**Background**

Owners of in-ground pools want the floor and walls cleaned without brushing them by hand. We are a pool-care brand that sells online. We need a suction-side pool cleaner: a head on the end of a floating hose that works from the pool's own pump and sends the dirt to the pool's filter. Buyers return cleaners that arrive cracked, that stop moving, or that need a workshop for a worn part.

**Goals**

- Clean floor and walls at 68 to 76 L/min, with up to 0.3 bar of suction.
- Pass dirt up to 6 mm. Leaves over part of the intake must not pin the head down.
- Lie flat with the pump off, and return foot down after leaving a wall.
- Not wind up its hose.
- Let the owner change wearing parts without tools. They should last a 180-day season at six hours a day.
- Carry in one hand, and stand by itself on the pool deck with the hose off.

**Constraints**

- 20,000 a year.
- No more than 2 kg dry.
- Hose cuff: fits a 32 mm spigot with 1° of taper a side, and needs at least 30 mm of length.
- Loads: 60 N when hauled in by the hose, also with the underside snagged; 15 N on whatever part meets a wall.
- Chlorinated or salt water, full sun. No marks on vinyl liners.
- Packed without hose in a carton 450 × 450 × 400 mm inside. Parts that fit by hand may lie loose. It must survive a 0.8 m drop in the carton.
- Cost ex works: 32 euros, packed, with tooling spread over three years.
- The maker moulds pool and garden goods and has a toolroom and assembly benches. Regional suppliers offer machining, sheet metal, pressing, casting, rubber, foam, springs, small motors and fasteners.

## Design

## What the water and the owner do to the head

The only power is about 70 L/min of water. The load cases are:

- **Haul:** 60 N along the hose.
- **Snag:** 60 N down on one side of the foot during that haul.
- **Wall:** 15 N on the part that touches it.
- **Suction:** 0.03 MPa on a 40.4 mm bore gives 38 N.

At an estimated five beats a second, a season is 180 × 6 × 3,600 × 5 = 19 million beats. The beating part will wear out, so it has to come out by hand.

## Turning steady suction into steps

| Choice | Taken | Loses, and why |
|---|---|---|
| Drive | Soft tube that pinches itself shut | Turbine and wheels: gears, bearings and seals in gritty water, against the cost aim. Hinged flap: a pivot and a hard gate in the dirt's way |
| Pipe angle | 45° | Upright: the jolt only lifts. At 20° the wall wheel's rim would hang 6 mm over the floor (31 + 312 sin 20° − 140 cos 20°) |
| Place of the drive | Cartridge, out through the neck | Built into the shell: eight screws to reach a wearing part |
| Shell split | Along the pipe | One piece: the room inside is wider than the neck, so no core draws |

The tube's throat is 24.6 × 13 mm when open, an ellipse of 251 mm². At 70 L/min the water runs at 4.6 m/s there, and at 3.0 m/s at the top of the inner pipe, where the bore is 22.4 mm. The chamber round the tube takes its pressure from that top, through the gap between the two pipes. The throat then lies ½ρ(4.6² − 3.0²), about 6 kPa, below the chamber, before losses. The 2 mm lips close, the water column jolts the head along the pipe, and the lips reopen.

## Holding on without sticking

A flexible disc skirts the foot. Its sheet is 324 mm across and its fins reach 400 mm, which leaves 25 mm a side in the carton. I estimate 15 N of hold at 70 L/min, only 0.18 kPa over the sheet. The head weighs an estimated 3.5 N under water, so a wall needs a friction coefficient of 0.23.

The disc turns in a groove of the foot, with 0.6 mm of axial play. Dirt passes its 11 mm holes and eight slots 8.7 mm high in the tread. Vents above the disc, at the hose side, still admit water when leaves cover the slots. The middle one is 28 × 8 mm.

## Foot down again

A stainless ring of 0.36 kg (8,970 mm² × 5 mm × 8 g/cm³) lies round the foot. Lead would be smaller, but I don't want it in bathing water. A 73 cm³ foam float sits about 72 mm higher, under the handle, and lifts with 0.7 N. More ballast would also need more hold on a wall.

## A cartridge that swivels

The chamber is 46 mm across and passes the collar's 47 mm thread crest. Its nose runs in the base's socket with 0.6 mm of play on the diameter and no seal. At the neck, the outer pipe turns in an acetal bushing in the hand nut. A slip washer takes the hose's pull, and a C-ring takes the push. None of these axes is driven; hose and walls turn them.

The haul passes from pipe to washer, bushing, nut, collar and shell. The pipe's thinnest wall is 1.9 mm, at the C-ring's groove. With the pull at the spigot's edge, stress there is 60/196 + 60 × 16/1,516, about 1 MPa. The collar's flange can't resist an outward pull, so two ears clamped between the shell halves do.

A 280 mm wheel turns on the same pipe. Its rim reaches a wall 29 mm before the pipe's tip does. At 200 mm the tip would touch at the same time.

## Pieces, and what their moulds ask

At 20,000 a year moulding suits nearly everything. The cost aim rules out unscrewing cores. The collar therefore has one turn of thread less 15°, formed by two plain cores. The chamber's thread is shallow enough to strip off its core with 4.8% of stretch (41.2 over 39.3 mm).

| Pieces | Material | Process and shape |
|---|---|---|
| Shell halves | ASA, for sun | Injection moulded; 2.5 mm wall, drafted from the seam |
| Base | ASA | Injection moulded; four slides for bayonet groove and lug cups |
| Collar, hand nut, outer pipe | ASA | Injection moulded, split along the axis |
| Chamber | PP, which stretches off a core | Injection moulded |
| Deflector | PP, for spring fingers | Injection moulded, parted through the spokes |
| Inner pipe | ABS, out of the sun | Injection moulded; two cores meet halfway |
| Foot pad, disc | TPU, kind to liners | Injection moulded; the disc's central gate is cut out in a jig |
| Diaphragm | Silicone, 50 Shore A | Liquid silicone on one core, so no flash in the throat |
| Bushing, slip washer, C-ring, retaining ring, compression ring, deflector seat | Acetal, for sliding and snapping | Injection moulded |
| Ballast | Stainless 316 | Pierced and blanked from strip, tumbled |
| Float | Closed-cell foam | Moulded |
| Eight screws, 3.5 × 13 | Stainless 316 | Bought, thread-forming |

There are no cables; the only hose is the owner's.

## Building it, and changing the diaphragm

1. Bed the ballast in the base with sealant. Lay float, base and collar in the near shell, add the far shell and drive the screws. Four of them clamp base and collar.
2. Push on the foot pad and turn it 45°, so that its lip lies over the base's claws.
3. Fit the retaining ring and inner pipe to the diaphragm. Press the bushing into the nut. Put washer, nut, C-ring and deflector seat on the outer pipe.
4. Slide the diaphragm into the chamber, clip on the compression ring and screw on the outer pipe.
5. Slide the cartridge into the neck and tighten the nut. Stretch on the disc and push on the deflector.

For service the owner undoes the nut, draws the cartridge out, unscrews the chamber and thumbs off the compression ring. The diaphragm then comes out with the inner pipe.

## Verdicts against the brief

| Target | Verdict |
|---|---|
| 68 to 76 L/min, floor and walls | To be tested, also at 0.3 bar, where 38 N draw the diaphragm against its flange; 6 kPa closing pressure and 15 N hold are estimates |
| 6 mm dirt | 8.0 mm under the disc at its inner holes, 8.7 mm slots, 13 mm throat, 20.1 mm bore. Under the middle holes there is 6.2 mm, which leaves nothing for sag, and under the outer ones only 3 mm: missed there unless the disc lifts. Its underside must rise over both rings of holes, or they must move inward, and then be tested; the model has neither yet |
| Leaves | Part cover: vents stay open, to be tested. If every vent is covered, hold may reach 50 N; a 60 N haul lifts with 42 N, so the owner must stop the pump. That misses the aim, as the vents are only part of the intake: the head needs a relief opening that leaves can't cover along with the vents, and its place and size have to be worked out because it takes from the 15 N of hold. This opening and the changes for 6 mm dirt and for standing dry are not in the model below yet, and all three hold up its release |
| Flat at rest, foot down | To be tested |
| Hose doesn't wind up | Swivel fitted; friction to be tested |
| Tool-free change | Met in layout for diaphragm, disc, foot pad and deflector; hand effort to be tested. The swivel's rings are shut in by the seat's barbs, so they change together with the outer pipe and nut |
| Season's life | To be tested, with the acetal's life in chlorine |
| One-hand carry | Met; opening 118 mm long, 34 mm high at its middle, for a broad hand's four fingers of about 95 × 25 mm |
| Stands dry | Missed: by estimate the weight acts only 3 mm inside the tread's rear corners. A light push tips it back; a longer heel would be harder to stretch the disc over. The heel must grow all the same, with the disc's sloping underside and inner holes kept clear of it, until the head stands on a sloping deck and takes a nudge; how far has to be worked out, and the disc's fit over it tried by hand |
| 2 kg | Met by estimate, 1.6 kg |
| Cuff | Met; 34.1 mm of taper against 30 mm |
| 60 N haul | About 1 MPa in the pipe, or 3 MPa if the hose pulls square to it (60 × 78/1,516), before the groove's notch effect; the collar's ears and the shell's screwed joint are to be tested |
| 60 N snag | About 66 N on one claw, 0.9 MPa bearing; claw, TPU lip and the disc's hold on the tread to be tested |
| 15 N at a wall | Estimated 10 to 12 MPa in the rim; to be tested. The deflector also pulls off, at an estimated 40 to 90 N |
| Sun, water, liner | ASA body, PP wheel, TPU on the liner; ageing and marking to be tested. The wheel's PP must be a UV-stabilised grade, as plain PP turns brittle in the sun. In salt water 316 can pit in crevices, so the screws and the bedded ballast belong in the ageing test |
| Carton | Met with disc and deflector loose: head 368 × 152 × 323 mm on a 30 mm disc, 353 of 400 mm high, with the 280 × 45 mm deflector on edge beside it |
| 0.8 m drop | To be tested |
| 32 euros | Not costed; served by the motorless drive, plain cores and pressed ballast. Pieces, moulds, assembly and packing must be priced before release |

The unsealed nose leaks a little suction through its 0.3 mm gap. I accept that so the cartridge turns and slides out freely.

design.py (build123d, millimetres) builds the pieces and their assembly, and ends with product, the parts list, where each made piece names the folder of its shop programs. Its other words: bodies: what moves as one, the first standing still; joins: how the copies of a body hold; joints: a tree, each at 0 in the pose drawn; after: joints that move first; order: each copy with the way it comes from, and how far; show: about six seconds of the product at work; comes_out: pulls right out; limbs: a latch, tab or flap that bends as part of its piece; yearly: how many are made in a year; spec: the ratings, loads, sizes and flows of such a product; turn: leaves its place by turning; drives: what moves each axis. Part 1 of 2:

FILE: design.py
"""Suction-side pool cleaner: a winged shell on a finned disc, driven by a diaphragm in a swivelling cassette.

The shell's pieces lie with X along the pipe (s), Y toward the handle (v) and Z out from the seam (w).
The round pieces lie with Z along the pipe, from their lower end. s counts from where the pipe's axis crosses the foot's.
"""
import math
from functools import cache

from build123d import *


AXIS_Z, TILT = 31, 45
WALL, LEAD = 2.5, 0.6
DRAFT, CORE_DRAFT = 1.0, 0.55
FACE_DRAFT = 4  # on the faces of flanges that leave a split mould sideways

# Shell: its character lines as (s, v) in the seam or (s, v, w); all widths w
SHELL_FROM, SHELL_TO = -24, 286
BACK = [(-24, 78), (10, 87), (50, 93.5), (95, 96), (140, 93), (180, 85), (220, 69.5), (255, 48.5), (286, 24)]
CREASE = [(-24, 49.5, 19), (-10, 54, 21.5), (5, 64, 22.5), (32, 78, 22), (72, 85.5, 20), (130, 86.5, 17), (180, 78, 16),
          (220, 61.5, 18), (250, 40.5, 22), (274, 18.5, 25), (286, 11, 27.5)]
VALLEY = [(-24, 47.5, 19.5), (-10, 49, 22), (20, 45.5, 25), (55, 41.5, 21), (85, 38.5, 12), (110, 37, 5), (160, 33.5, 3),
          (205, 32, 4.5), (235, 29.5, 12.5), (258, 22.5, 21), (274, 15, 27), (286, 8, 29)]
CHEEK = [(-24, 45, 20), (-10, 44.5, 24), (15, 32, 32), (45, 19, 37), (85, 8, 38), (140, 1, 35.5), (200, 0, 33), (286, 0, 30.5)]
KEEL = [(-24, -5), (10, -28), (50, -44), (90, -62), (130, -76), (175, -75), (220, -64), (255, -57), (286, -52)]
SHOULDER = [(-24, 0.25), (20, 0.54), (60, 0.44), (120, 0.33), (200, 0.32), (286, 0.32)]  # the share of the wing's depth that stays full
# Each feather: its trailing edge, and its quill line from the root to the tip
FEATHERS = [
    ([(24, -16), (59, -47), (95, -72.5), (125, -86.5), (166, -96.5)],
     [(89, 4, 36), (96, -14, 33), (107, -35, 27), (126, -59, 19), (148, -81, 10), (159, -96, 0)]),
    ([(96, -56), (125, -72), (150, -81), (170, -86.5), (188, -88), (204, -86)],
     [(132, 2, 35), (138, -17, 32), (148, -38, 26), (165, -60, 18), (185, -78.5, 9), (197, -87, 0)]),
    ([(132, -62), (186, -77), (208, -80.5), (226, -79), (243, -74)],
     [(164, 2, 34), (173, -18, 31), (185, -37, 25), (203, -56, 17), (222, -68.5, 9), (236, -76, 0)]),
    ([(168, -58), (222, -67), (245, -67.5), (265, -63.5), (278, -58.5), (287, -52)],
     [(197, 2, 33), (207, -16, 30), (219, -30, 26), (235, -42, 20), (255, -49.5, 14), (283, -52.5, 1)]),
]
QUILL_RISE, QUILL_SINK, QUILL_R = 3.6, 0.6, 1.0
QUILL_LEANS = [10, 10, 14, 25, 35, 35, 35, 35]
BROW, BROW_LEAN = [(0, 105), (-5, 83), (-8, 70), (-12, 59), (-17, 49), (-24, 42)], 8
NECK_S = 276.3
NAPE = [(290, -64), (283, -54), (279, -47), (276.5, -39), *((NECK_S, v) for v in (-32, -25, -10, 20, 60))]
CHIN = [(50, 16, 37), (34, 22.5, 35), (19, 29, 33), (4, 36.5, 29), (-7, 42.5, 25), (-14, 48, 22), (-19, 56, 20)]  # the beak's overhang
CHIN_LEAN, CHIN_X, CHIN_W, CHIN_SWEEP = 20, -47, 15, 20
SOLE_Z, SOLE_SLOPE = 43.3, 1.5
GRIP = [(107, 50), (120, 58.5), (140, 65.5), (160, 67.5), (180, 65), (200, 58), (213, 50), (219, 42), (217.5, 35.5), (211, 32),
        (200, 31.5), (170, 32.5), (140, 34), (110, 36), (103, 38), (101, 42.5)]
GRIP_LEAN, GRIP_R, END_R = 2, 3, 1
EYE = [(6, 31, 30), (19, 26, 33), (36, 20, 36), (54, 14.5, 37), (64, 11.5, 37), (67, 7.5, 37), (64, 2, 36), (56, -3.5, 34),
       (46, -5, 32), (35, -3, 31), (24, 3, 30), (14, 11.5, 29), (5.5, 21, 28), (3.5, 27, 28)]
EYE_LEANS = [12, 12, 12, 12, 8, 8, 16, 34, 45, 48, 45, 36, 20, 12]  # its lower edge is a scoop
EYE_FOOT_W, EYE_TIP_W, EYE_TIP_S = 24.9, 22.5, 13  # the eye goes deeper at its front, where the skirt tucks in
GILLS = [[(198, -0.5), (211, -6.5), (217, -0.5)],
         [(217, -8), (221.5, -10.5), (232, -0.5), (225, -0.5)],
         [(227, -12), (231.5, -14.5), (247.5, -0.5), (240.5, -0.5)]]
GILL_BEVEL, GILL_BEVEL_FOOT, GILL_BEVEL_TILT = 35, (217, 0, 31.3), (6.5, 1.5)  # the plane under the skin from which their rims flare

# Shell screws, thread-forming for plastics, 3.5 x 13, driven from the far side: s, v and the depth of the pilot hole
SCREW_D, SCREW_L, SCREW_HEAD_D, SCREW_HEAD_H = 3.5, 13, 6.6, 2.9
FRONT_LUG, REAR_LUG = (4, 46), (62, -32.5)
EARS = [(248, 37), (256, -39)]
SCREWS = [(*FRONT_LUG, 23), (*REAR_LUG, 17.5), (96, 76, 14), (168, 76.5, 12), (*EARS[0], 17), (*EARS[1], 15), (206, -50, 14), (108, -56, 18.5)]
BOSS_D, BOSS_PROUD, PILOT_D = 7, 1.7, 2.8
WELL_D, WELL_BOSS_D, CLEARANCE_D = 7.4, 10.6, 3.8
RIB_T, RIB_H = 1.1, 40

# Four of the screws clamp the base's lugs and the collar's ears: the two bosses sit in cups and squeeze the floor between them
CLAMPED = [FRONT_LUG, REAR_LUG, *EARS]
LUG_T, LUG_R, EAR_T = 4.4, 7.5, 4
CUP_FLOOR, CUP_PLAY, CUP_FLARE = 2, 0.05, 10

# Rails that lead the cassette from the neck to the socket, as (v, lower end), with a ramp at the neck
RAILS = [(16.5, 58), (-16.5, 40)]
RAIL_W, RAIL_TO, RAIL_RAMP = 17.6, 240, 20
CASSETTE_WAY_D = 50

# Ballast round the foot and float under the handle, which turn the head foot down
BALLAST_D, BALLAST_BORE, BALLAST_T = 141, 92, 5
FLOAT_AT = (50, 60)
FLOAT_OUTLINE = [(-46, 0), (-28, -23), (20, -23), (36, 12), (36, 26), (-8, 22), (-46, 9)]
FLOAT_T, FLOAT_R, FLOAT_SQUEEZE = 24, 5, 0.4
FLOAT_RIBS_S, FLOAT_STOPS = (30, 56), [(1, 63), (81, 55)]
POCKET_PLAY = 0.2

# Base
BASE_D, BASE_Z, BASE_EDGE_Z, BASE_TOP_Z, BASE_R = 152, 31, 40.2, 42.2, 3.5
BASE_FLAT_R = 32
BASE_SEAM_ANGLE, BASE_SEAM_W, BASE_SEAM_DEEP = 65, 0.8, 0.4
SKIRT_D, SKIRT_Z = 82, 24.5
SOCKET_D, SOCKET_TO, SOCKET_LEAD, SOCKET_LEAD_L = 52, 21, 1.2, 3.3
FUNNEL_TO, FUNNEL_FLARE = 45, 2.4
SHUT_X, SHUT_LEAN = 10, 3  # the socket's hood ends where its trough begins, so that it needs no slanting core
BASE_RIBS, BASE_RIB_T, BASE_RIB_R = 8, 1.4, 66
RESTS, REST_L, REST_W = [(-32, 10), (58, 12)], 10, 3  # the shell's sole bears on them, at (x, +-y)

# Bayonet of the foot pad: four claws on the base's skirt turn under the foot's lip, over a pip and up to a stop
CLAWS, CLAW_D, CLAW_W, CLAW_TOP_Z, CLAW_RIB_T = 4, 88.2, 28, 27.5, 2.4
BAYONET_TURN, BAYONET_PLAY, CATCH_W, CATCH_H, LIP_RAMP = 180 / CLAWS, 0.1, 2.5, 0.7, 1.2

# Foot pad
FOOT_D, FOOT_TOP_Z = 102, 32.8
FOOT_FLANGE_D, FOOT_FLANGE_Z = 144, 30
GROOVE_D, GROOVE_Z, GROOVE_TOP_Z = 97, 8.7, 14.3
TREAD_D, TREAD_BORE, TREAD_LIP_D, TREAD_WALL = 112.5, 97, 113, 2.8
HEEL = 5  # the tread reaches so much further toward the hose, under the head's dry weight
TREAD_SLOTS, TREAD_SLOT_W, TREAD_REAR_W, TREAD_SLOT_TAPER = 8, 13, 24, 8  # as high as the room under the disc
PAD_X, PAD_W, PAD_REACH = -4, 22, 62
VENT_X, VENT_Z, VENT_TOP_Z = 21, 16.5, 24.5
VENT_RIB_Y, VENT_RIB_T = 30, 3
LEAF_MOUTH_W = 28

# Finned disc
SECTORS, DISC_TURN = 7, -81
DISC_BORE, DISC_RING_D, DISC_RING_Z, DISC_RING_T = 97.8, 116, 9, 5
DISC_FLAT_D = TREAD_LIP_D + 2 * HEEL  # the level part of its underside, which turns over the tread
DISC_D, DISC_T = 324, 2.5
SCALLOP_R, SCALLOP_DEEP, SCALLOP_ANGLE = 26, 5, 7.5
COMB_FINS, COMB_PITCH = 7, 3.6
FIN_T, FIN_EDGE_R, FIN_H = 3.4, 1.0, 30
FIN_UNDER = [(159, 0.7), (184, 7.5), (200, 26)]  # an arc through three (radius, z)
FIN_OVER = [(195, 29), (166, 13.8), (151, 12), (143, 2.8)]  # the ends of the tangent arcs that follow it
HOLE_D, INNER_HOLE_R, COMB_HOLE_R, HOOD_HOLE_R = 11, 73, 93, 128
HOOD_R, HOOD_T = 9.5, 3.6
DART_FROM, DART_PEAK, DART_TO = 68, 98, 156
DART_W, DART_H, DART_ANGLE = 24, 6.5, 12
DART_LEVELS = [(0, 1), (0.7, 0.42), (1, 0.08)]  # its leaf-shaped sections, as shares of its height and of its size

# Moulded threads, trapezoidal with rounded crests, as (root, crest) diameters of the outside and the inside thread
THREAD_PITCH, FLANK_ANGLE, BACKLASH, CREST_CROWN = 4, 30, 0.5, 0.06
PIPE_BOLT, PIPE_NUT, PIPE_THREAD_S, PIPE_TURNS = (38.8, 40.8), (41.2, 39.3), 234.5, 3  # shallow like a cap's, so that the chamber strips off its core
HAND_BOLT, HAND_NUT, HAND_THREAD_S, HAND_TURNS = (46.6, 49.6), (50.1, 47), 276.7, 1.5
COLLAR_THREAD_GAP = 15  # the collar has one turn less this angle, which two plain cores form

CHAMBER_D, CHAMBER_WAIST_D, CHAMBER_FROM, CHAMBER_TO = 46, 41.6, 12, 250
NOSE_TO, NOSE_PLAY = 48, 0.6
CHAMBER_BORE = 40.4
PLATE_S, PLATE_HOLE_D = 221, 28.4
PORTS, PORT_R, PORT_W, PORT_ANGLE = 4, 17.1, 1.6, 50
PERCH_D, PERCH_TO, PERCH_SLIT = 32.2, 250.5, 4  # a slit tube on the plate that carries the compression ring above the mouth

# Diaphragm, with (s, half width, half gap) of its passage
PASSAGE = [(34, 14.5, 14.5), (48, 14, 12.5), (66, 13, 9), (84, 12.3, 6.5), (100, 12.3, 8), (114, 12.3, 11), (126, 12.3, 12.3)]
THROAT_S, LIP_T, EDGE_T = 84, 2, 3
INLET_FROM, INLET_BELL_D, INLET_OD, INLET_FLANGE_D, INLET_NOSE_D = 6, 32, 37.6, 45.6, 42.8
SEAL_RIBS_S, SEAL_RIB_W, SEAL_RIB_D = (16, 23), 3, 41.7
OUTLET_TO, OUTLET_D = 150, 32
RING_FROM, RING_TO, RING_BORE, RING_D = 138, 144, 30, 34.6

# Inner pipe, and the split compression ring that is clipped on sideways under its rib
INNER_FROM, INNER_TO, INNER_D, INNER_TOP_D = 130, 374, 26, 25
INNER_BORE, INNER_MEET_S = 22.4, 252
STUB_D, BARB_D, BARB_L, INNER_STOP_D = 25.6, 26.6, 6, 28
CROWN_D, CROWN_H, CROWN_GAP = 32, 3, 23
RIB_S, RIB_L, RIB_D = PERCH_TO + CROWN_H, 6, 28
PIPS, PIP_D, PIP_L, PIP_W = 4, 27.6, 12, 1.6
STOP_PIP_D, STOP_PIP_S = 31.4, PLATE_S - 0.5

# Outer pipe
OUTER_FROM, OUTER_TO = 232, 397
OUTER_BORE, OUTER_MOUTH_BORE = 28, 33.2
GRIP_D, GRIP_TO, GRIP_RIB_T, GRIP_RIB_PITCH = 37, 274.4, 1.8, 15.5
THRUST_D, THRUST_S = 41, 281.7
JOURNAL_D, STEM_D, CLIP_GROOVE_D, HUB_NECK_D = 36.5, 36, 34.6, 33.6
RIDGE_D, RIDGE_S, RIDGE_ANGLE = 35, 357.3, 25
SPIGOT_D, SPIGOT_TAPER = 32, 1  # for the 32 mm cuff of a sectional cleaner hose

# Collar, hand nut and the swivel's rings
COLLAR_D, COLLAR_TOP_D, COLLAR_TO = 60, 55, 285.5
COLLAR_FROM, COLLAR_NECK_D, EAR_ROOT_TO = 263, 55, 272.5
NUT_FROM = 275
NUT_FLANGE_D, NUT_WAIST_D, NUT_WAIST_S, NUT_D, NUT_TO = 52, 43, 291, 48, 309
NUT_RIBS, NUT_RIB_R, NUT_RIB_H = 8, 5, 1.4
NUT_TURN = 180 / NUT_RIBS
NUT_BELL_D, NUT_STEP_S, NUT_BORE = 42.4, 286, 39.6
WASHER_T, BUSH_FROM, BUSH_PRESS, RUN_PLAY, END_PLAY = 1.8, 283.5, 0.05, 0.3, 0.2
CLIP_FROM, CLIP_T, CLIP_D, CLIP_GAP = NUT_TO + END_PLAY, 2, 42.6, 31
SEAT_FROM, SEAT_D, SEAT_TO, SEAT_RIBS, SEAT_RIB_R = CLIP_FROM, 46.8, 319.5, 12, 1.2
SEAT_SPIGOT_D, SEAT_SPIGOT_H, SEAT_WEBS, SEAT_WEB_T = 43.6, 20, 8, 1.3
SEAT_BARB_D, SEAT_BARB_S, SEAT_BARB_L, SEAT_TONGUE_W, SEAT_SLIT_W = 35, 338, 4, 6, 1.6

# Deflector: the spokes' crown and the lower edge of their ribs as (radius, height over the rim), their outline as (radius, half width)
WHEEL_D, RIM_W, RIM_H, RIM_EDGE, RIM_LAND, RIM_S = 280, 12, 5.2, 0.5, 1.8, 312
HUB_FROM, HUB_STEP_S, HUB_TO = 320, 339.5, 357
HUB_D, HUB_TOP_D, HUB_FLANGE_D = 50, 47, 53
HUB_BORE, HUB_LIP_D, HUB_LIP_T = 44.4, 34.1, 2.2
HUB_SLITS, HUB_SLIT_W, HUB_SLIT_S = 12, 1.4, 342
SPOKE_TURN, SPOKE_T = 6, 2.8
SPOKES, SPOKE_RIB_T, SPOKE_RIB_PITCH = 3, 1.5, 10
SPOKE_CROWN = [(23.5, 27.2), (50, 26.3), (72, 23), (92, 17), (112, 10), (132, 4.2)]
SPOKE_RIB = [(23.5, 15), (55, 15), (85, 10.5), (112, 4.2), (131, 0.8)]
SPOKE_ROOT = [(8, 24), (28, 20), (46, 19)]
SPOKE_SHOULDER = [(46, 19), (51, 17), (54, 13.5), (60, 12.5)]
SPOKE_ARM = [(60, 12.5), (85, 11), (108, 10.5), (120, 14), (127, 27)]

SHELL = Location(Plane((0, 0, AXIS_Z), x_dir=Vector(1, 0, 0).rotate(Axis.Y, -TILT), z_dir=(0, -1, 0)))
PIPE = Pos(0, 0, AXIS_Z) * Rot(0, 90 - TILT, 0)
UP = (Align.CENTER, Align.CENTER, Align.MIN)


def slope(degrees):
    return math.tan(math.radians(degrees))


def in_shell(x, z):
    """(s, v) of a point of the product's centre plane."""
    p = (SHELL.inverse() * Pos(x, 0, z)).position
    return p.X, p.Y


def in_product(s, v=0, w=0):
    return (SHELL * Pos(s, v, w)).position


def on_axis(s, turn=0):
    """The place of a round piece whose origin lies at s."""
    return PIPE * Pos(0, 0, s) * Rot(0, 0, turn)


def coned(s, start, *diameters):
    """Corners on a flange's face that rises outward from the height s at the diameter start."""
    return [(d, s + (d - start) / 2 * slope(FACE_DRAFT)) for d in diameters]


def half_section(*corners, datum=0):
    """The sketch to revolve about Z, from (diameter, height) corners; the height datum becomes z = 0."""
    with BuildSketch(Plane.XZ) as section:
        Polygon(*((d / 2, z - datum) for d, z in corners), align=None)
    return section.sketch


# ---------------------------------------------------------------- the shell's curves

def along(line, s):
    """The point at s of the natural spline through a character line."""
    xs = [p[0] for p in line]
    h = [b - a for a, b in zip(xs, xs[1:])]
    k = max(0, min(len(h) - 1, sum(x <= s for x in xs) - 1))
    a, b, point = xs[k + 1] - s, s - xs[k], [s]
    for ys in list(zip(*line))[1:]:
        rate, m = [(q - p) / d for p, q, d in zip(ys, ys[1:], h)], [0.0] * len(xs)
        for i in list(range(1, len(h))) * 20:
            m[i] = (6 * (rate[i] - rate[i - 1]) - h[i - 1] * m[i - 1] - h[i] * m[i + 1]) / (2 * (h[i - 1] + h[i]))
        point.append((m[k] * a * (a * a - h[k] ** 2) / 6 + m[k + 1] * b * (b * b - h[k] ** 2) / 6 + ys[k] * a + ys[k + 1] * b) / h[k])
    return Vector(*point)


def inset(line, s, wall):
    """How far a slanting line moves across the shell to leave this wall."""
    return wall * (along(line, s + 0.5) - along(line, s - 0.5)).length


def ease(x, start, end):
    t = min(max((x - start) / (end - start), 0), 1)
    return t * t * (3 - 2 * t)


def stations(start, end, step):
    count = round((end - start) / step)
    return [start + (end - start) * k / count for k in range(count + 1)]


def bow(a, b, way, full=1.0):
    """Bezier poles of the arc that leaves a along way and ends in b; below full it flattens toward its chord."""
    chord = b - a
    reach = chord.length / (3 * math.cos(math.radians(way.get_angle(chord)) / 2) ** 2)
    back = way - chord.normalized() * 2 * way.dot(chord.normalized())
    return [a, a + way * reach * full, (b + back * reach) * full + (b - chord / 3) * (1 - full), b]


def on_curve(poles, *shares):
    for t in shares:
        poles = [a * (1 - t) + b * t for a, b in zip(poles, poles[1:])]
    return poles[0]


def trimmed(poles, a, b):
    return [on_curve(poles, *shares) for shares in ((a, a, a), (a, a, b), (a, b, b), (b, b, b))]


def blend(a, b):
    """The curve that joins the end of a to the start of b without a kink."""
    reach = (b[0] - a[3]).length / 3
    return [a[3], a[3] + (a[3] - a[2]).normalized() * reach, b[0] - (b[1] - b[0]).normalized() * reach, b[0]]


def flank(s, edge, wall, below):
    """The wing's section, from the widest line down to a rounded trailing edge just past the seam."""
    crest = along(CHEEK, s) - Vector(0, 0, wall)
    foot = along(edge, s) + Vector(0, inset(edge, s, wall), -below)
    shoulder = (crest.Y - foot.Y) * along(SHOULDER, s).Y
    return [crest, crest - Vector(0, shoulder, 0), Vector(s, foot.Y + 0.5, 0.42 * (crest.Z + wall) - 0.9 * wall), foot]


def trunk_section(s, wall, below=1.5):
    """Half a section: the handle's back, its crease and cheek, the valley, the tube and the wing."""
    gable = 0.25 + 0.75 * ease(s, SHELL_FROM, 90)
    back, crease, valley = along(BACK, s), along(CREASE, s), along(VALLEY, s)
    hood, tube = bow(back, crease, Vector(0, 0, 1), gable), bow(along(CHEEK, s), valley, Vector(0, 1, 0))
    out = [Vector(0, d.Z, -d.Y).normalized() for d in (hood[3] - hood[2], valley - crease, tube[2] - tube[3])]
    back -= Vector(0, inset(BACK, s, wall) * (1.5 - gable / 2), below)
    crease -= (out[0] + out[1]) * wall / (1 + out[0].dot(out[1]))
    valley -= (out[1] + out[2]) * wall / (1 + max(out[1].dot(out[2]), 0.2))
    wing, soft = flank(s, KEEL, wall, below), 0.35 - 0.3 * ease(s, 20, 130)
    blunt = 0.07 - 0.06 * ease(s, SHELL_FROM, 30) * (1 - ease(s, 240, SHELL_TO))
    hood = trimmed(bow(back, crease, Vector(0, 0, 1), gable), 0, 1 - blunt)
    facet = trimmed([crease + (valley - crease) * k / 3 for k in range(4)], blunt / 2, 1 - soft)
    tube = trimmed(bow(wing[0], valley, Vector(0, 1, 0))[::-1], soft, 1)
    curves = [hood, blend(hood, facet), facet, blend(facet, tube), tube, wing]
    return Wire([*(Edge.make_bezier(*poles) for poles in curves), Edge.make_line(wing[3], back)])


def vane_section(s, edge, quill, wall, below):
    """A feather's section: the wing's, which dips into the trunk at the root and rises toward the quill."""
    wing, points = flank(s, edge, wall, below), []
    for t in stations(0.1, 1, 0.11):
        p = on_curve(wing, t, t, t)
        ahead = along([(-v, x) for x, v, _ in quill], min(max(-p.Y, -quill[0][1]), -quill[-2][1])).Y - s
        rise = QUILL_RISE * ease(-p.Y, 2, 42) * (1 - ease(ahead, -25, 55)) - QUILL_SINK
        points.append(p + Vector(0, 0, rise * (1 - t ** 4)))
    heel = Vector(s, points[0].Y, -below)
    return Wire([Edge.make_spline(points, parameters=list(range(len(points)))), Edge.make_line(points[-1], heel), Edge.make_line(heel, points[0])])


def fence(line, shift, lean, corners=(), levels=(-6, 44)):
    """A drafted cutter: its wall lies shift to the left of a smooth line and leans left as it rises. Corners close an open line."""
    points = [Vector(*p) for p in line]
    flat = [Vector(p.X, p.Y) for p in points]
    runs = [b - a for a, b in zip(flat, flat[1:] + ([] if corners else flat[:1]))]
    lengths = [sum(run.length for run in runs[:k]) for k in range(len(runs) + 1)]
    ways = [run.normalized() for run in runs]
    ways = [ways[0], *ways, ways[-1]] if corners else [ways[-1], *ways]
    lefts = [Vector(0, 0, 1).cross(a + b).normalized() for a, b in zip(ways, ways[1:])]
    leans, wires = lean if isinstance(lean, list) else [lean] * len(line), []
    for w in levels:
        rim = [Vector(p.X, p.Y, w) + left * (shift + (w - p.Z) * slope(a)) for p, left, a in zip(points, lefts, leans)]
        rest = Wire.make_polygon([rim[-1], *(Vector(*c, w) for c in corners), rim[0]], close=False).edges() if corners else []
        wires.append(Wire([Edge.make_spline(rim, periodic=not corners, parameters=lengths), *rest]))
    if corners:
        return Solid.make_loft(wires, ruled=True)
    # a closed wall is ruled from point to point, so that it keeps its draft all round
    return Solid(Shell([Face.make_surface_from_curves(*(wire.edge() for wire in wires)), *map(Face, wires)]))


def feather(number, wall):
    edge, quill = FEATHERS[number]
    tip = Vector(quill[-1])
    past = tip + (tip - Vector(quill[-2][:2])).normalized() * 15
    line = [tuple(past), *quill[::-1], (quill[0][0] - 8, 45, quill[0][2])]
    with BuildPart() as vane:
        add(Solid.make_loft([vane_section(s, edge, quill, wall, 0.8 + 0.1 * number) for s in stations(edge[0][0], edge[-1][0], 8)]))
        add(fence(line, 1.1 * wall, QUILL_LEANS, [(0, 60), (0, -130), (past.X, -130)]), mode=Mode.INTERSECT)
        if not wall:
            fillet(vane.edges().sort_by_distance(quill[2])[0], QUILL_R)
    return vane.part


def chin(wall):
    """The cutter that tucks the skirt in under the beak."""
    skirt = Plane((*in_shell(CHIN_X, SOLE_Z), CHIN_W - 1.1 * wall), z_dir=Vector(0, 0, 1).rotate(Axis((0, 0, 0), (1, 1, 0)), -CHIN_SWEEP))
    with BuildPart() as cutter:
        add(fence(CHIN, -wall, -CHIN_LEAN, [(-50, CHIN[-1][1]), (-50, -30), (CHIN[0][0], -30)], levels=(8, 44)))
        split(bisect_by=skirt, keep=Keep.TOP)
    return cutter.part


def rim_of(body, point):
    """The edges along which the cut face at this point meets the skin."""
    face = body.faces().sort_by_distance(point)[0]
    return [e for e in face.edges() if e.center().Z > 1 and e.bounding_box().size.Z < 0.97 * e.length]


def sole(wall):
    """The cutter that levels the shell's underside."""
    line = [in_shell(x, SOLE_Z - x * slope(SOLE_SLOPE)) for x in (-80, 130)]
    return fence(line, wall, DRAFT, [in_shell(130, -30), in_shell(-80, -30)])


@cache
def shell_body(wall):
    """Half of the shell as a solid, reaching a little past the seam; with a wall, the room inside it."""
    with BuildPart() as body:
        add(Solid.make_loft([trunk_section(s, wall) for s in stations(SHELL_FROM, SHELL_TO, 10)]))
        add(fence(BROW, wall, BROW_LEAN, [(-60, BROW[-1][1]), (-60, BROW[0][1])]), mode=Mode.SUBTRACT)
        add(fence(NAPE, wall, DRAFT, [(310, NAPE[-1][1]), (310, NAPE[0][1])]), mode=Mode.SUBTRACT)
        add(fence(GRIP, wall, GRIP_LEAN), mode=Mode.SUBTRACT)
        if not wall:
            fillet(rim_of(body.part, (*GRIP[3], 2)), GRIP_R)
            fillet(rim_of(body.part, (NECK_S, 0, 5)), END_R)
            fillet(rim_of(body.part, (*BROW[2], 2)), END_R)
        add(chin(wall), mode=Mode.SUBTRACT)
        for number in range(len(FEATHERS)):
            add(feather(number, wall))
        add(sole(wall), mode=Mode.SUBTRACT)
    return body.part


# ---------------------------------------------------------------- the shell's features

def rib(start, end, w=0):
    """A drafted rib from the skin down to w."""
    a, b = Vector(start), Vector(end)
    with BuildPart() as web:
        with BuildSketch(Plane((a + b) / 2 + Vector(0, 0, w), x_dir=b - a, z_dir=(0, 0, 1))):
            Rectangle((b - a).length, RIB_T)
        extrude(amount=RIB_H - w, taper=-CORE_DRAFT)
    return web.part


def pocket(outline, depth, radius=0):
    """The drafted room for one half of what lies between the shells."""
    with BuildPart() as room:
        with BuildSketch(Plane.XY.offset(depth)):
            plan = Polygon(*outline, align=None)
            if radius:
                fillet(plan.vertices(), radius)
        extrude(amount=-depth - 3, taper=-DRAFT)
    return room.part


def round_seat(d, start, end):
    with BuildPart() as seat:
        with BuildSketch(Plane.YZ.offset(start)):
            Circle(d / 2)
        extrude(amount=end - start)
    return seat.part


@cache
def shell_ribs():
    """The rails along the cassette's way, and the float's pocket."""
    with BuildPart() as rails:
        for v, start in RAILS:
            add(rib((start, v), (COLLAR_FROM, v), RAIL_W))
        with BuildSketch(Plane.XZ), Locations((RAIL_TO, RAIL_W)):
            Polygon((0, 0), (40, 0), (40, 40 * slope(RAIL_RAMP)), align=None)
        extrude(amount=CHAMBER_D, both=True, mode=Mode.SUBTRACT)
    with BuildPart() as cage:
        for across in FLOAT_RIBS_S:
            add(rib((across, 31), (across, 95)))
        for s, v in FLOAT_STOPS:
            add(rib((s - 7, v), (s + 7, v)))
        add(pocket([(FLOAT_AT[0] + a, FLOAT_AT[1] + b) for a, b in FLOAT_OUTLINE], FLOAT_T / 2, FLOAT_R), mode=Mode.SUBTRACT)
    return [rails.part, cage.part]


def post(s, v, d, start, end, draft):
    """A round boss or hole along w, d across at its start."""
    with BuildPart() as pin:
        with BuildSketch(Plane.XY.offset(start)):
            with Locations((s, v)):
                Circle(d / 2)
        extrude(amount=end - start, taper=-draft)
    return pin.part


def cups(place):
    """What is sunk into a lug or an ear: the near boss's cup, the far boss's cup and the screw's hole."""
    near, far = (post(*place, d + CUP_PLAY, CUP_FLOOR / 2, LUG_T, CUP_FLARE) for d in (BOSS_D, WELL_BOSS_D))
    return [near, far.moved(Pos(*place) * Rot(180, 0, 0) * Pos(*place).inverse()), post(*place, CLEARANCE_D, -CUP_FLOOR / 2, CUP_FLOOR / 2, 0)]


@cache
def shell_windows():
    """The eye and the three bevelled gills, through which the shell floods and drains."""
    with BuildPart() as eye:
        add(fence(EYE, 0, EYE_LEANS, levels=(EYE_TIP_W, 44)))
        with BuildSketch(Plane.XZ), Locations((EYE_TIP_S, EYE_FOOT_W)):
            Polygon((0, 0), (-2, -5), (60, -5), (60, 0), align=None)
        extrude(amount=40, both=True, mode=Mode.SUBTRACT)
    windows = [eye.part]
    for gill in GILLS:
        with BuildPart() as slot:
            with BuildSketch(Plane.XY.offset(34)):
                plan = fillet(Polygon(*gill, align=None).vertices(), 0.6)
            extrude(amount=-9, taper=2)
            with BuildSketch(Pos(GILL_BEVEL_FOOT) * Rot(*GILL_BEVEL_TILT, 0)):
                add(plan.moved(Pos(-GILL_BEVEL_FOOT[0], 0)))
                offset(amount=-0.3)
            extrude(amount=3, taper=-GILL_BEVEL)
        windows.append(slot.part)
    return windows


@cache
def shell_notches():
    """Openings in the seam for the collar, and for the base's socket and lugs."""
    notches = [round_seat(COLLAR_NECK_D + POCKET_PLAY, NECK_S - WALL - 1.5, NECK_S + 1), round_seat(SOCKET_D + 2 * POCKET_PLAY, -14, SOCKET_TO + 0.5),
               round_seat(CASSETTE_WAY_D, SOCKET_TO, 49)]
    for start, end in ((-42, -20), (56, 78)):
        corners = [in_shell(x, z) for x, z in ((start, SOLE_Z - 6), (end, SOLE_Z - 6), (end, SOLE_Z + 5), (start, SOLE_Z + 5))]
        notches.append(pocket(corners, LUG_T / 2 + POCKET_PLAY))
    return notches


@cache
def shell_features(far):
    """What stands inside a half, what is sunk into it from outside, and what is cored from the seam."""
    inside, outside, cored = [*shell_ribs()], [*shell_windows()], [*shell_notches()]
    for s, v, depth in SCREWS:
        clamps = (s, v) in CLAMPED
        if far:
            inside.append(post(s, v, WELL_BOSS_D, CUP_FLOOR / 2 if clamps else 0, RIB_H, CORE_DRAFT))
            outside.append(post(s, v, WELL_D, BOSS_PROUD + WALL, RIB_H, CORE_DRAFT))
            cored.append(post(s, v, CLEARANCE_D, -1, BOSS_PROUD + WALL, 0))
            if not clamps:
                cored.append(post(s, v, BOSS_D + 2 * POCKET_PLAY, -1, BOSS_PROUD, 0))
        else:
            inside.append(post(s, v, BOSS_D, CUP_FLOOR / 2 if clamps else -BOSS_PROUD, RIB_H, CORE_DRAFT))
            cored.append(post(s, v, PILOT_D, -BOSS_PROUD, depth, -CORE_DRAFT))
    return inside, outside, cored


@cache
def shell_room(far):
    with BuildPart() as room:
        add(shell_body(WALL))
        add(shell_features(far)[0], mode=Mode.SUBTRACT)
    return room.part


def spigots():
    """The ends of the near half's bosses, which stand past the seam and locate the far half."""
    with BuildPart() as ends:
        for s, v, _ in SCREWS:
            if (s, v) not in CLAMPED:
                add(post(s, v, BOSS_D, -BOSS_PROUD, 0, CORE_DRAFT))
        chamfer(ends.edges().group_by(Axis.Z)[0], 0.4)
    return ends.part


def shell_half(far):
    _, outside, cored = shell_features(far)
    with BuildPart() as half:
        add(shell_body(0))
        split(bisect_by=Plane.XY, keep=Keep.TOP)
        add(shell_room(far), mode=Mode.SUBTRACT)
        if not far:
            add(spigots())
        add(outside, mode=Mode.SUBTRACT)
        add(cored, mode=Mode.SUBTRACT)
    return half.part


def make_near_shell():
    return shell_half(False)


def make_far_shell():
    return mirror(shell_half(True), Plane.XY)


def make_ballast():
    with BuildPart() as ballast:
        with BuildSketch():
            Circle(BALLAST_D / 2)
            Circle(BALLAST_BORE / 2, mode=Mode.SUBTRACT)
        extrude(amount=BALLAST_T)
    return ballast.part


def make_float():
    with BuildPart() as block:
        with BuildSketch():
            fillet(Polygon(*FLOAT_OUTLINE, align=None).vertices(), FLOAT_R)
            offset(amount=FLOAT_SQUEEZE)
        extrude(amount=FLOAT_T / 2, both=True, taper=2)
        fillet(block.edges().group_by(Axis.Z)[0] + block.edges().group_by(Axis.Z)[-1], 3)
    return block.part


def make_screw():
    with BuildPart() as screw:
        revolve(half_section((0, -SCREW_L), (0.7, -SCREW_L), (SCREW_D, 2.8 - SCREW_L), (SCREW_D, 0), (SCREW_HEAD_D, 0),
                             (SCREW_HEAD_D, 1.7), (4.5, SCREW_HEAD_H), (0, SCREW_HEAD_H)), Axis.Z)
        with BuildSketch(Plane.XY.offset(SCREW_HEAD_H)):
            Rectangle(3.6, 0.9)
            Rectangle(0.9, 3.6)
        extrude(amount=-1.6, mode=Mode.SUBTRACT)
    return screw.part


# ---------------------------------------------------------------- base, foot and disc

def base_dome(wall, bottom):
    """The flange as a solid, or with a wall the room under it."""
    r, edge = BASE_D / 2 - wall, BASE_EDGE_Z - wall
    crown = BASE_TOP_Z - BASE_EDGE_Z
    top = r - (edge - BASE_Z) * slope(3)
    with BuildPart() as dome:
        with BuildSketch(Plane.XZ) as section:
            with BuildLine():
                Polyline((BASE_FLAT_R, edge + crown), (0, edge + crown), (0, bottom), (r + (BASE_Z - bottom) * slope(3), bottom), (top, edge))
                TangentArc((BASE_FLAT_R, edge + crown), (top, edge), tangent=(1, 0))
            make_face()
            fillet(section.vertices().sort_by_distance((top, edge))[0], BASE_R - wall)
        revolve(axis=Axis.Z)
    return dome.part


def on_pipe(*corners):
    """A solid of revolution about the pipe's axis."""
    with BuildPart() as solid:
        revolve(half_section(*corners), Axis.Z)
    return solid.part.moved(PIPE)


def base_lug(place, start, end):
    """A web in the seam's plane that rises from the flange to one of the shell's screws."""
    eye = in_product(*place)
    root = BASE_EDGE_Z - BASE_R
    with BuildPart() as lug:
        with BuildSketch(Plane.XZ):
            with BuildLine():
                left = JernArc((eye.X, eye.Z + LUG_R), (-1, 0), LUG_R, 80)
                right = JernArc((eye.X, eye.Z + LUG_R), (1, 0), LUG_R, -80)
                Polyline(left @ 1, (start, root), (end, root), right @ 1)
            make_face()
        extrude(amount=LUG_T, both=True)
        with BuildSketch(Plane.XY.offset(root)):
            Rectangle(BASE_D + 20, LUG_T)
        extrude(amount=40, taper=CORE_DRAFT, mode=Mode.INTERSECT)
    return lug.part


def base_rests():
    """Four pads that the shell's sole is drawn down onto as the bosses enter their cups."""
    with BuildPart() as pads:
        with BuildSketch(Plane.XY.offset(BASE_EDGE_Z)), Locations(*((x, -y) for x, y in RESTS)):
            Rectangle(REST_L, REST_W)
        extrude(amount=SOLE_Z, taper=DRAFT)
        add(sole(0).moved(SHELL), mode=Mode.INTERSECT)
        mirror(about=Plane.XZ)
    return pads.part


SHUT = Plane((SHUT_X, 0, AXIS_Z + SHUT_X * slope(TILT)), z_dir=Vector(1, 0, 0).rotate(Axis.Y, -SHUT_LEAN))
SHUT_S = math.hypot(SHUT_X, SHUT_X * slope(TILT))


def socket_hood(d):
    """The socket's upper half as a solid, d across."""
    with BuildPart() as hood:
        add(on_pipe((0, -30), (d, -30), (d, SOCKET_TO), (0, SOCKET_TO)))
        split(bisect_by=SHUT, keep=Keep.BOTTOM)
    return hood.part


def socket_trough(d, start=SHUT_S):
    """Its lower half likewise, which opens toward the neck as a funnel."""
    return on_pipe((0, start), (d, start), (d, SOCKET_TO), (d + FUNNEL_FLARE, FUNNEL_TO), (0, FUNNEL_TO))


def base_skirt():
    """The skirt that centres the foot. It bulges out in four lobes, and what a groove leaves of their lower ends are the bayonet's claws."""
    top, bore, window = BASE_EDGE_Z, SKIRT_D - 2 * WALL, (CLAW_W - 3 * CLAW_RIB_T) / 2
    with BuildPart() as skirt:
        with BuildSketch(Plane.XY.offset(SKIRT_Z)):
            with PolarLocations(CLAW_D / 2, CLAWS):
                Rectangle(CLAW_D - SKIRT_D + 2 * WALL, CLAW_W)
            Circle(CLAW_D / 2, mode=Mode.INTERSECT)
            Circle((SKIRT_D - WALL) / 2, mode=Mode.SUBTRACT)
        extrude(amount=top - SKIRT_Z, taper=-DRAFT)
        revolve(half_section((bore, CLAW_TOP_Z), (BASE_D, CLAW_TOP_Z), (BASE_D, BASE_Z), (bore, BASE_Z)), Axis.Z, mode=Mode.SUBTRACT)
        revolve(half_section((bore + 0.3, SKIRT_Z), (SKIRT_D - 2 * LEAD - 0.2, SKIRT_Z), (SKIRT_D - 0.1, SKIRT_Z + 2 * LEAD), (SKIRT_D + 0.2, top), (bore, top)), Axis.Z)
        # the lobes are cored from inside, between three ribs that carry each claw
        with BuildSketch(Plane.XY.offset(SKIRT_Z)):
            with PolarLocations(SKIRT_D / 2, CLAWS), GridLocations(0, window + CLAW_RIB_T, 1, 2):
                Rectangle(4 * WALL, window)
            Circle(SKIRT_D / 2 + 0.5, mode=Mode.INTERSECT)
        extrude(amount=top - SKIRT_Z, taper=DRAFT, mode=Mode.SUBTRACT)
    return skirt.part


def make_base():
    under, bore = BASE_EDGE_Z - 1, CHAMBER_D + NOSE_PLAY
    with BuildPart() as hood:
        add(socket_hood(SOCKET_D))
        add(on_pipe((0, SOCKET_TO - SOCKET_LEAD_L), (bore - 0.2, SOCKET_TO - SOCKET_LEAD_L), (bore + 2 * SOCKET_LEAD, SOCKET_TO), (0, SOCKET_TO)), mode=Mode.SUBTRACT)
        split(bisect_by=Plane.XY.offset(under + 1.5), keep=Keep.TOP)
    with BuildPart() as trough:
        add(socket_trough(SOCKET_D))
        split(bisect_by=Plane.XY.offset(under + 1.5), keep=Keep.BOTTOM)
    with BuildPart() as seams:
        add(base_dome(-1, BASE_Z - 1))
        add(base_dome(BASE_SEAM_DEEP, BASE_Z - 2), mode=Mode.SUBTRACT)
        with BuildSketch():
            for way in (-1, 1):
                with PolarLocations(BASE_D / 2, 1, way * BASE_SEAM_ANGLE):
                    Rectangle(BASE_D / 2, BASE_SEAM_W)
        extrude(amount=50, mode=Mode.INTERSECT)
    with BuildPart() as room:
        add(base_dome(WALL, BASE_Z - 1))
        # ribs that hold the ballast down, with tapered ends that centre it
        for z, reach, taper in ((FOOT_TOP_Z + BALLAST_T, BASE_RIB_R, DRAFT), (FOOT_TOP_Z + LEAD, BALLAST_BORE / 2 - 0.3, 3)):
            with BuildSketch(Plane.XY.offset(z)), PolarLocations(SKIRT_D / 2 - 1, BASE_RIBS, 180 / BASE_RIBS):
                Rectangle(reach + 1 - SKIRT_D / 2, BASE_RIB_T, align=(Align.MIN, Align.CENTER))
            extrude(amount=BASE_TOP_Z - z, taper=-taper, mode=Mode.SUBTRACT)
    with BuildPart() as base:
        add(base_dome(0, BASE_Z))
        add(base_lug(FRONT_LUG, -41.5, -21))
        add(base_lug(REAR_LUG, 57, 75.3))
        add(room.part, mode=Mode.SUBTRACT)
        add(seams.part, mode=Mode.SUBTRACT)
        add(base_rests())
        add([base_skirt(), hood.part, trough.part])
        add(socket_trough(bore, -30), mode=Mode.SUBTRACT)
        add([cup.moved(SHELL) for place in (FRONT_LUG, REAR_LUG) for cup in cups(place)], mode=Mode.SUBTRACT)
    return base.part


FOOT_LIP_D, FOOT_BORE = SKIRT_D + 2 * POCKET_PLAY, CLAW_D + 2 * RUN_PLAY
FOOT_LIP_Z, FOOT_LIP_TOP_Z = CLAW_TOP_Z + BAYONET_PLAY, BASE_Z - POCKET_PLAY


def make_foot_pad():
    inside = [(FOOT_BORE + 4 * LEAD, FOOT_TOP_Z), (FOOT_BORE + 0.4, FOOT_LIP_TOP_Z), (FOOT_LIP_D, FOOT_LIP_TOP_Z), (FOOT_LIP_D + 0.1, FOOT_LIP_Z),
              (FOOT_BORE + 0.2, FOOT_LIP_Z), (FOOT_BORE + 0.6, GROOVE_Z), (TREAD_BORE, 0)]
    beside = CLAW_W / 2 + RUN_PLAY
    with BuildPart() as gaps:
        # gaps in the lip for the claws, whose sloping ends lead them under it
        for k in range(CLAWS):
            with BuildSketch(Plane.YZ.rotated((0, 0, BAYONET_TURN + k * 360 / CLAWS))):
                Polygon((-beside - LIP_RAMP, FOOT_LIP_Z), (beside + LIP_RAMP, FOOT_LIP_Z), (beside, FOOT_LIP_TOP_Z), (-beside, FOOT_LIP_TOP_Z), align=None)
            extrude(amount=FOOT_D / 2)
        Cylinder(FOOT_BORE / 2, FOOT_TOP_Z, align=UP, mode=Mode.INTERSECT)
    with BuildPart() as catches:
        # under the lip, a stop ahead of each claw and a pip behind it
        for k in range(CLAWS):
            with BuildSketch(Plane.YZ.rotated((0, 0, k * 360 / CLAWS))), Locations((0, FOOT_LIP_Z)):
                Polygon((-beside, 0), (-beside - CATCH_W, 0), (0.1 - beside - CATCH_W, -CATCH_W), (-0.1 - beside, -CATCH_W), align=None)
                Polygon((beside, 0), (beside + CATCH_H, -CATCH_H), (beside + CATCH_W, 0), align=None)
            extrude(amount=FOOT_D / 2)
        revolve(half_section((FOOT_LIP_D + LEAD, SKIRT_Z), (GROOVE_D, SKIRT_Z), (GROOVE_D, BASE_Z), (FOOT_LIP_D + LEAD, BASE_Z)), Axis.Z, mode=Mode.INTERSECT)
    tread = [(TREAD_D - 2 * LEAD, 0), (TREAD_D, LEAD), (TREAD_LIP_D, GROOVE_Z)]
    with BuildPart() as heel:
        revolve(half_section(*tread, (TREAD_BORE + 2, GROOVE_Z), (TREAD_BORE + 2, 0)), Axis.Z)
        split(bisect_by=Plane.YZ.offset(-HEEL), keep=Keep.TOP)
    with BuildPart() as foot:
        revolve(half_section(*inside, *tread, (GROOVE_D, GROOVE_Z),
                             (GROOVE_D, GROOVE_TOP_Z), (FOOT_D, GROOVE_TOP_Z), (FOOT_D, FOOT_FLANGE_Z), (FOOT_FLANGE_D, FOOT_FLANGE_Z),
                             (FOOT_FLANGE_D, FOOT_TOP_Z - 1), (FOOT_FLANGE_D - 2, FOOT_TOP_Z)), Axis.Z)
        add(catches.part)
        with Locations((HEEL, 0)):
            add(heel.part)
        add(gaps.part, mode=Mode.SUBTRACT)
        # side pads that keep the disc down, cored from above
        with BuildSketch(Plane.XY.offset(GROOVE_TOP_Z)):
            with Locations((PAD_X, 0)):
                RectangleRounded(PAD_W, 2 * PAD_REACH, 1.5)
            Circle(GROOVE_D / 2, mode=Mode.SUBTRACT)
        extrude(amount=FOOT_FLANGE_Z - GROOVE_TOP_Z)
        with BuildSketch(Plane.XY.offset(FOOT_TOP_Z)):
            with Locations((PAD_X, 0)), GridLocations(0, PAD_REACH + FOOT_D / 2 - 4, 1, 2):
                RectangleRounded(PAD_W - 6, PAD_REACH - FOOT_D / 2 - 2, 1.5)
        extrude(amount=GROOVE_TOP_Z + 3 - FOOT_TOP_Z, taper=DRAFT, mode=Mode.SUBTRACT)
        # open rear vents between four ribs; the middle one lets leaves in
        with BuildSketch(Plane.YZ.offset(VENT_X)):
            with Locations((0, VENT_Z)):
                Rectangle(FOOT_D + 2, VENT_TOP_Z - VENT_Z, align=(Align.CENTER, Align.MIN))
            with Locations(*((way * y, VENT_Z) for way in (-1, 1) for y in (VENT_RIB_Y, (LEAF_MOUTH_W + VENT_RIB_T) / 2))):
                Rectangle(VENT_RIB_T, 30, mode=Mode.SUBTRACT)
        extrude(amount=FOOT_D / 2, mode=Mode.SUBTRACT)
        # slots right through the tread, a wide one at the rear
        with BuildSketch() as slots:
            with PolarLocations(FOOT_D / 2, TREAD_SLOTS):
                Rectangle(24, TREAD_SLOT_W)
            with Locations((FOOT_D / 2, 0)):
                Rectangle(24, TREAD_REAR_W)
        extrude(amount=GROOVE_Z, taper=TREAD_SLOT_TAPER, mode=Mode.SUBTRACT)
        # each of the tread's pads is cored from below
        with BuildSketch():
            with Locations((HEEL / 2, 0)):
                Ellipse((TREAD_D + HEEL) / 2 - TREAD_WALL, TREAD_D / 2 - TREAD_WALL)
            Circle(TREAD_BORE / 2 + TREAD_WALL - LEAD, mode=Mode.SUBTRACT)
            offset(slots.sketch, amount=TREAD_WALL, mode=Mode.SUBTRACT)
        extrude(amount=GROOVE_Z - TREAD_WALL, taper=2 * DRAFT, mode=Mode.SUBTRACT)
    return foot.part


def disc_under(r):
    """Height of the disc's underside, a shallow cone."""
    return DISC_RING_Z * min(1, (DISC_D / 2 - r) / ((DISC_D - DISC_FLAT_D) / 2))


def on_disc(r, angle, lift):
    """A place on the cone, lift above its underside, with X pointing outward along it."""
    return Rot(0, 0, angle) * Pos(r, 0, disc_under(r) + lift) * Rot(0, math.degrees(math.atan2(DISC_RING_Z, (DISC_D - DISC_FLAT_D) / 2)), 0)


def sector_angles(*offsets):
    return [k * 360 / SECTORS + offset for k in range(SECTORS) for offset in offsets]


def fin():
    with BuildPart() as blade:
        with BuildSketch(Plane.XZ):
            with BuildLine():
                arc = ThreePointArc(*FIN_UNDER)
                for corner in FIN_OVER:
                    arc = TangentArc(arc @ 1, corner, tangent=arc % 1)
                Line(arc @ 1, FIN_UNDER[0])
            make_face()
        extrude(amount=FIN_T / 2, both=True)
        fillet(blade.edges().filter_by(GeomType.CIRCLE), FIN_EDGE_R)
        with BuildSketch():
            Rectangle(2 * DISC_D, FIN_T - 0.2)
        extrude(amount=FIN_H + 1, taper=CORE_DRAFT, mode=Mode.INTERSECT)
    return blade.part


def darts(lift):
    """The raised, hollow ribs on both sides of each single fin."""
    with BuildPart() as dart:
        for height, size in DART_LEVELS:
            with BuildSketch(Plane.XY.offset(height * DART_H)):
                with BuildLine():
                    Bezier(*((size * along_it, size * across) for along_it, across in ((DART_FROM - DART_PEAK, 0), (-8, DART_W), (DART_TO - DART_PEAK, 0))))
                    mirror(about=Plane.XZ)
                make_face()
        loft()
    return [dart.part.moved(on_disc(DART_PEAK, angle, lift)) for angle in sector_angles(-DART_ANGLE, DART_ANGLE)]


def make_disc():
    comb = [180 / SECTORS + (k - (COMB_FINS - 1) / 2) * COMB_PITCH for k in range(COMB_FINS)]
    ramp, ring_top = DISC_RING_D + 16, DISC_RING_Z + DISC_RING_T
    with BuildPart() as hood:
        with BuildSketch(Plane.YZ):
            with Locations((HOOD_R, 0)):
                Circle(HOOD_T / 2)
        revolve(axis=Axis.Z, revolution_arc=180)
    with BuildPart() as disc:
        revolve(half_section((DISC_BORE + 2 * LEAD, DISC_RING_Z), (DISC_FLAT_D, DISC_RING_Z), (DISC_D, 0), (DISC_D, DISC_T),
                             (ramp, disc_under(ramp / 2) + DISC_T), (DISC_RING_D, ring_top), (DISC_BORE + 2 * LEAD, ring_top),
                             (DISC_BORE, ring_top - LEAD), (DISC_BORE, DISC_RING_Z + LEAD)), Axis.Z)
        with BuildSketch():
            for way in (-1, 1):
                with PolarLocations(DISC_D / 2 + SCALLOP_R - SCALLOP_DEEP, SECTORS, way * SCALLOP_ANGLE):
                    Circle(SCALLOP_R)
            for r, start in ((INNER_HOLE_R, 0), (HOOD_HOLE_R, 0), (COMB_HOLE_R, 180 / SECTORS)):
                with PolarLocations(r, SECTORS, start):
                    Circle(HOLE_D / 2)
        extrude(amount=ring_top, mode=Mode.SUBTRACT)
        add(darts(DISC_T / 2))
        add(darts(-DISC_T / 2), mode=Mode.SUBTRACT)
        add([hood.part.moved(on_disc(HOOD_HOLE_R, angle, DISC_T + 0.2)) for angle in sector_angles(0)])
        with Locations(*(Rot(0, 0, angle) for angle in sector_angles(0, *comb))):
            add(fin())
    return disc.part


# ---------------------------------------------------------------- cassette

def drafted(d, length):
    """The diameter of a core after this length."""
    return d - 2 * length * slope(CORE_DRAFT)

def thread(form, mate, start, turns):
    """A right-hand thread that rises from the height start on +X. form and mate: the root and crest diameters of this and the other thread."""
    (root, crest), middle = form, (form[1] + mate[1]) / 2
    way = math.copysign(1, crest - root)
    flanks = [(d, (THREAD_PITCH - BACKLASH) / 4 + way * (middle - d) / 2 * slope(FLANK_ANGLE)) for d in (root - way * LEAD, crest - way * 2 * CREST_CROWN)]
    section = half_section(*((d, start - half) for d, half in flanks), (crest, start), *((d, start + half) for d, half in flanks[::-1]))
    count = math.ceil(2 * turns)
    rise = THREAD_PITCH * turns / count
    length = Solid.sweep(section.face(), Edge.make_helix(THREAD_PITCH, rise, root / 2, (0, 0, start)), is_frenet=True)
    return [length.moved(Pos(0, 0, k * rise) * Rot(0, 0, k * 360 * rise / THREAD_PITCH)) for k in range(count)]


TIGHT = (THREAD_PITCH - BACKLASH) / 2 + 0.02  # how far an inside thread lies above the outside one that it draws down


def make_chamber():
    plate_top = PLATE_S + WALL
    rise, mouth = PERCH_TO - plate_top, PIPE_NUT[0] + 0.1
    end = [*coned(CHAMBER_TO, CHAMBER_D, CHAMBER_D, mouth + 2 * LEAD), (mouth, CHAMBER_TO - 2 * LEAD), (drafted(mouth, rise), plate_top)]
    perch = [(PERCH_D, plate_top), (drafted(PERCH_D, rise), PERCH_TO), (drafted(PLATE_HOLE_D, -rise - WALL), PERCH_TO)]
    with BuildPart() as chamber:
        revolve(half_section((CHAMBER_BORE + LEAD, CHAMBER_FROM), (INLET_FLANGE_D - 0.2, CHAMBER_FROM), (CHAMBER_D, CHAMBER_FROM + 2 * LEAD),
                             (CHAMBER_D, NOSE_TO), (CHAMBER_WAIST_D, PLATE_S - 6), (CHAMBER_D, plate_top + 2), *end, *perch, (PLATE_HOLE_D, PLATE_S + LEAD),
                             (PLATE_HOLE_D + LEAD, PLATE_S), (drafted(CHAMBER_BORE, PLATE_S - CHAMBER_FROM), PLATE_S),
                             (CHAMBER_BORE, CHAMBER_FROM + LEAD), datum=CHAMBER_FROM), Axis.Z)
        add(thread(PIPE_NUT, PIPE_BOLT, PIPE_THREAD_S + TIGHT - CHAMBER_FROM, PIPE_TURNS - 0.5))
        # ports and slits that let the suction into the room round the diaphragm
        with BuildSketch(Plane.XY.offset(PLATE_S - CHAMBER_FROM)):
            for k in range(PORTS):
                with BuildLine(mode=Mode.PRIVATE) as port:
                    CenterArc((0, 0), PORT_R, k * 360 / PORTS - PORT_ANGLE / 2, PORT_ANGLE)
                SlotArc(port.edge(), PORT_W)
        extrude(amount=WALL, mode=Mode.SUBTRACT)
        with BuildSketch(Plane.XY.offset(plate_top + 1 - CHAMBER_FROM)), PolarLocations(PERCH_D / 2 - 1, PORTS):
            Rectangle(PERCH_SLIT, PERCH_SLIT)
        extrude(amount=rise, taper=-DRAFT, mode=Mode.SUBTRACT)
    return chamber.part


def diaphragm_waist(edge, lip):
    """The diaphragm's flattened middle: its passage, with so much rubber at the edges and on the lips."""
    with BuildPart() as waist:
        for s, width, gap in PASSAGE:
            with BuildSketch(Plane.XY.offset(s - INLET_FROM)):
                Ellipse(width + lip + 2 * (edge - lip) * (1 - gap / width), gap + lip)
        loft()
    return waist.part


def make_diaphragm():
    (first, inlet, _), (last, outlet, _) = PASSAGE[0], PASSAGE[-1]
    barb_to, groove = INNER_FROM + BARB_L, RING_BORE + 0.4
    seals = [corner for s in SEAL_RIBS_S for corner in
             ((INLET_OD, s - SEAL_RIB_W / 2), (SEAL_RIB_D, s - 0.4), (SEAL_RIB_D, s + 0.4), (INLET_OD, s + SEAL_RIB_W / 2))]
    with BuildPart() as diaphragm:
        add(diaphragm_waist(EDGE_T, LIP_T))
        add(diaphragm_waist(0, 0), mode=Mode.SUBTRACT)
        # inlet, thick so that suction can't roll it in, with its tapered flange and its sealing ribs
        revolve(half_section((INLET_BELL_D, INLET_FROM), (INLET_NOSE_D, INLET_FROM), (INLET_FLANGE_D, CHAMBER_FROM - 2), (INLET_FLANGE_D, CHAMBER_FROM),
                             (INLET_OD, CHAMBER_FROM), *seals, (2 * (inlet + LIP_T), first), (2 * inlet, first), (2 * inlet + LEAD, INLET_FROM + 2),
                             datum=INLET_FROM), Axis.Z)
        # outlet with the grooves for the retaining ring and the pipe's barb
        revolve(half_section((2 * outlet, last), (2 * (outlet + LIP_T), last), (OUTLET_D, RING_FROM - 3), (OUTLET_D, RING_FROM), (groove, RING_FROM),
                             (groove, RING_TO), (OUTLET_D, RING_TO), (RING_BORE, OUTLET_TO), (2 * (outlet + LEAD), OUTLET_TO),
                             (2 * outlet, OUTLET_TO - LEAD), (2 * outlet, barb_to), (BARB_D - (STUB_D - 2 * outlet), barb_to), (2 * outlet, INNER_FROM),
                             datum=INLET_FROM), Axis.Z)
    return diaphragm.part


def make_retaining_ring():
    with BuildPart() as ring:
        revolve(half_section((RING_BORE + 2 * LEAD, RING_FROM), (RING_D, RING_FROM), (RING_D - 0.2, RING_TO), (RING_BORE, RING_TO),
                             (RING_BORE + 0.1, RING_FROM + LEAD), datum=RING_FROM), Axis.Z)
    return ring.part


def make_inner_pipe():
    barb_to, waist, top = INNER_FROM + BARB_L, drafted(INNER_BORE, INNER_TO - INNER_MEET_S), INNER_TO - INNER_FROM
    stop = STOP_PIP_S - INNER_FROM
    with BuildPart() as pipe:
        revolve(half_section((INNER_BORE, INNER_FROM), (STUB_D - LEAD, INNER_FROM), (BARB_D, barb_to), (STUB_D, barb_to), (STUB_D, OUTLET_TO),
                             (INNER_STOP_D, OUTLET_TO), (INNER_STOP_D, OUTLET_TO + WALL), (INNER_D, OUTLET_TO + 2 * WALL), (INNER_D, RIB_S),
                             (RIB_D, RIB_S), (RIB_D, RIB_S + 1.2), (INNER_TOP_D, RIB_S + RIB_L), (INNER_TOP_D, INNER_TO),
                             (INNER_BORE, INNER_TO), (waist, INNER_MEET_S), datum=INNER_FROM), Axis.Z)
        # pips that centre its top in the outer pipe, and pips that stop under the chamber's plate
        for k in range(PIPS):
            with BuildSketch(Plane.XZ.rotated((0, 0, k * 360 / PIPS))):
                Polygon((INNER_TOP_D / 2 - 0.5, top - PIP_L - 2), (PIP_D / 2, top - PIP_L + 2), (PIP_D / 2, top - 5), (INNER_TOP_D / 2 - 0.5, top - 1), align=None)
                Polygon((INNER_D / 2 - 0.5, stop - PIP_L), (STOP_PIP_D / 2, stop - 3), (STOP_PIP_D / 2, stop), (INNER_D / 2 - 0.5, stop), align=None)
            extrude(amount=PIP_W / 2, both=True)
    return pipe.part


def split_ring(d, bore, gap, height):
    """A ring that is sprung onto a pipe from the side."""
    with BuildPart() as ring:
        with BuildSketch() as plan:
            Circle(d / 2)
            Circle(bore / 2, mode=Mode.SUBTRACT)
            Rectangle(d, gap, align=(Align.MIN, Align.CENTER), mode=Mode.SUBTRACT)
            fillet(plan.vertices().filter_by(lambda p: p.X > 0), 0.8)
        extrude(amount=height)
    return ring.part


def make_compression_ring():
    return split_ring(CROWN_D, INNER_D + 0.1, CROWN_GAP, CROWN_H)


def grip_ribs():
    """Ribs between the outer pipe's flange and the hand nut, by which it is screwed into the chamber."""
    start = CHAMBER_TO + 1
    with BuildPart() as ribs:
        with BuildSketch(Plane.XZ), GridLocations(GRIP_RIB_PITCH, 0, 3, 1):
            Rectangle(GRIP_RIB_T + 0.4, GRIP_TO - OUTER_FROM, align=(Align.CENTER, Align.MIN))
        extrude(amount=CHAMBER_D / 2, both=True, taper=CORE_DRAFT)
        Box(CHAMBER_D, GRIP_RIB_T, GRIP_TO - OUTER_FROM, align=UP)
        revolve(half_section((GRIP_D - 1, start), (CHAMBER_D - 0.2, start), (CHAMBER_D - 0.2, GRIP_TO - 4), (GRIP_D - 1, GRIP_TO - 0.5), datum=OUTER_FROM),
                Axis.Z, mode=Mode.INTERSECT)
    return ribs.part
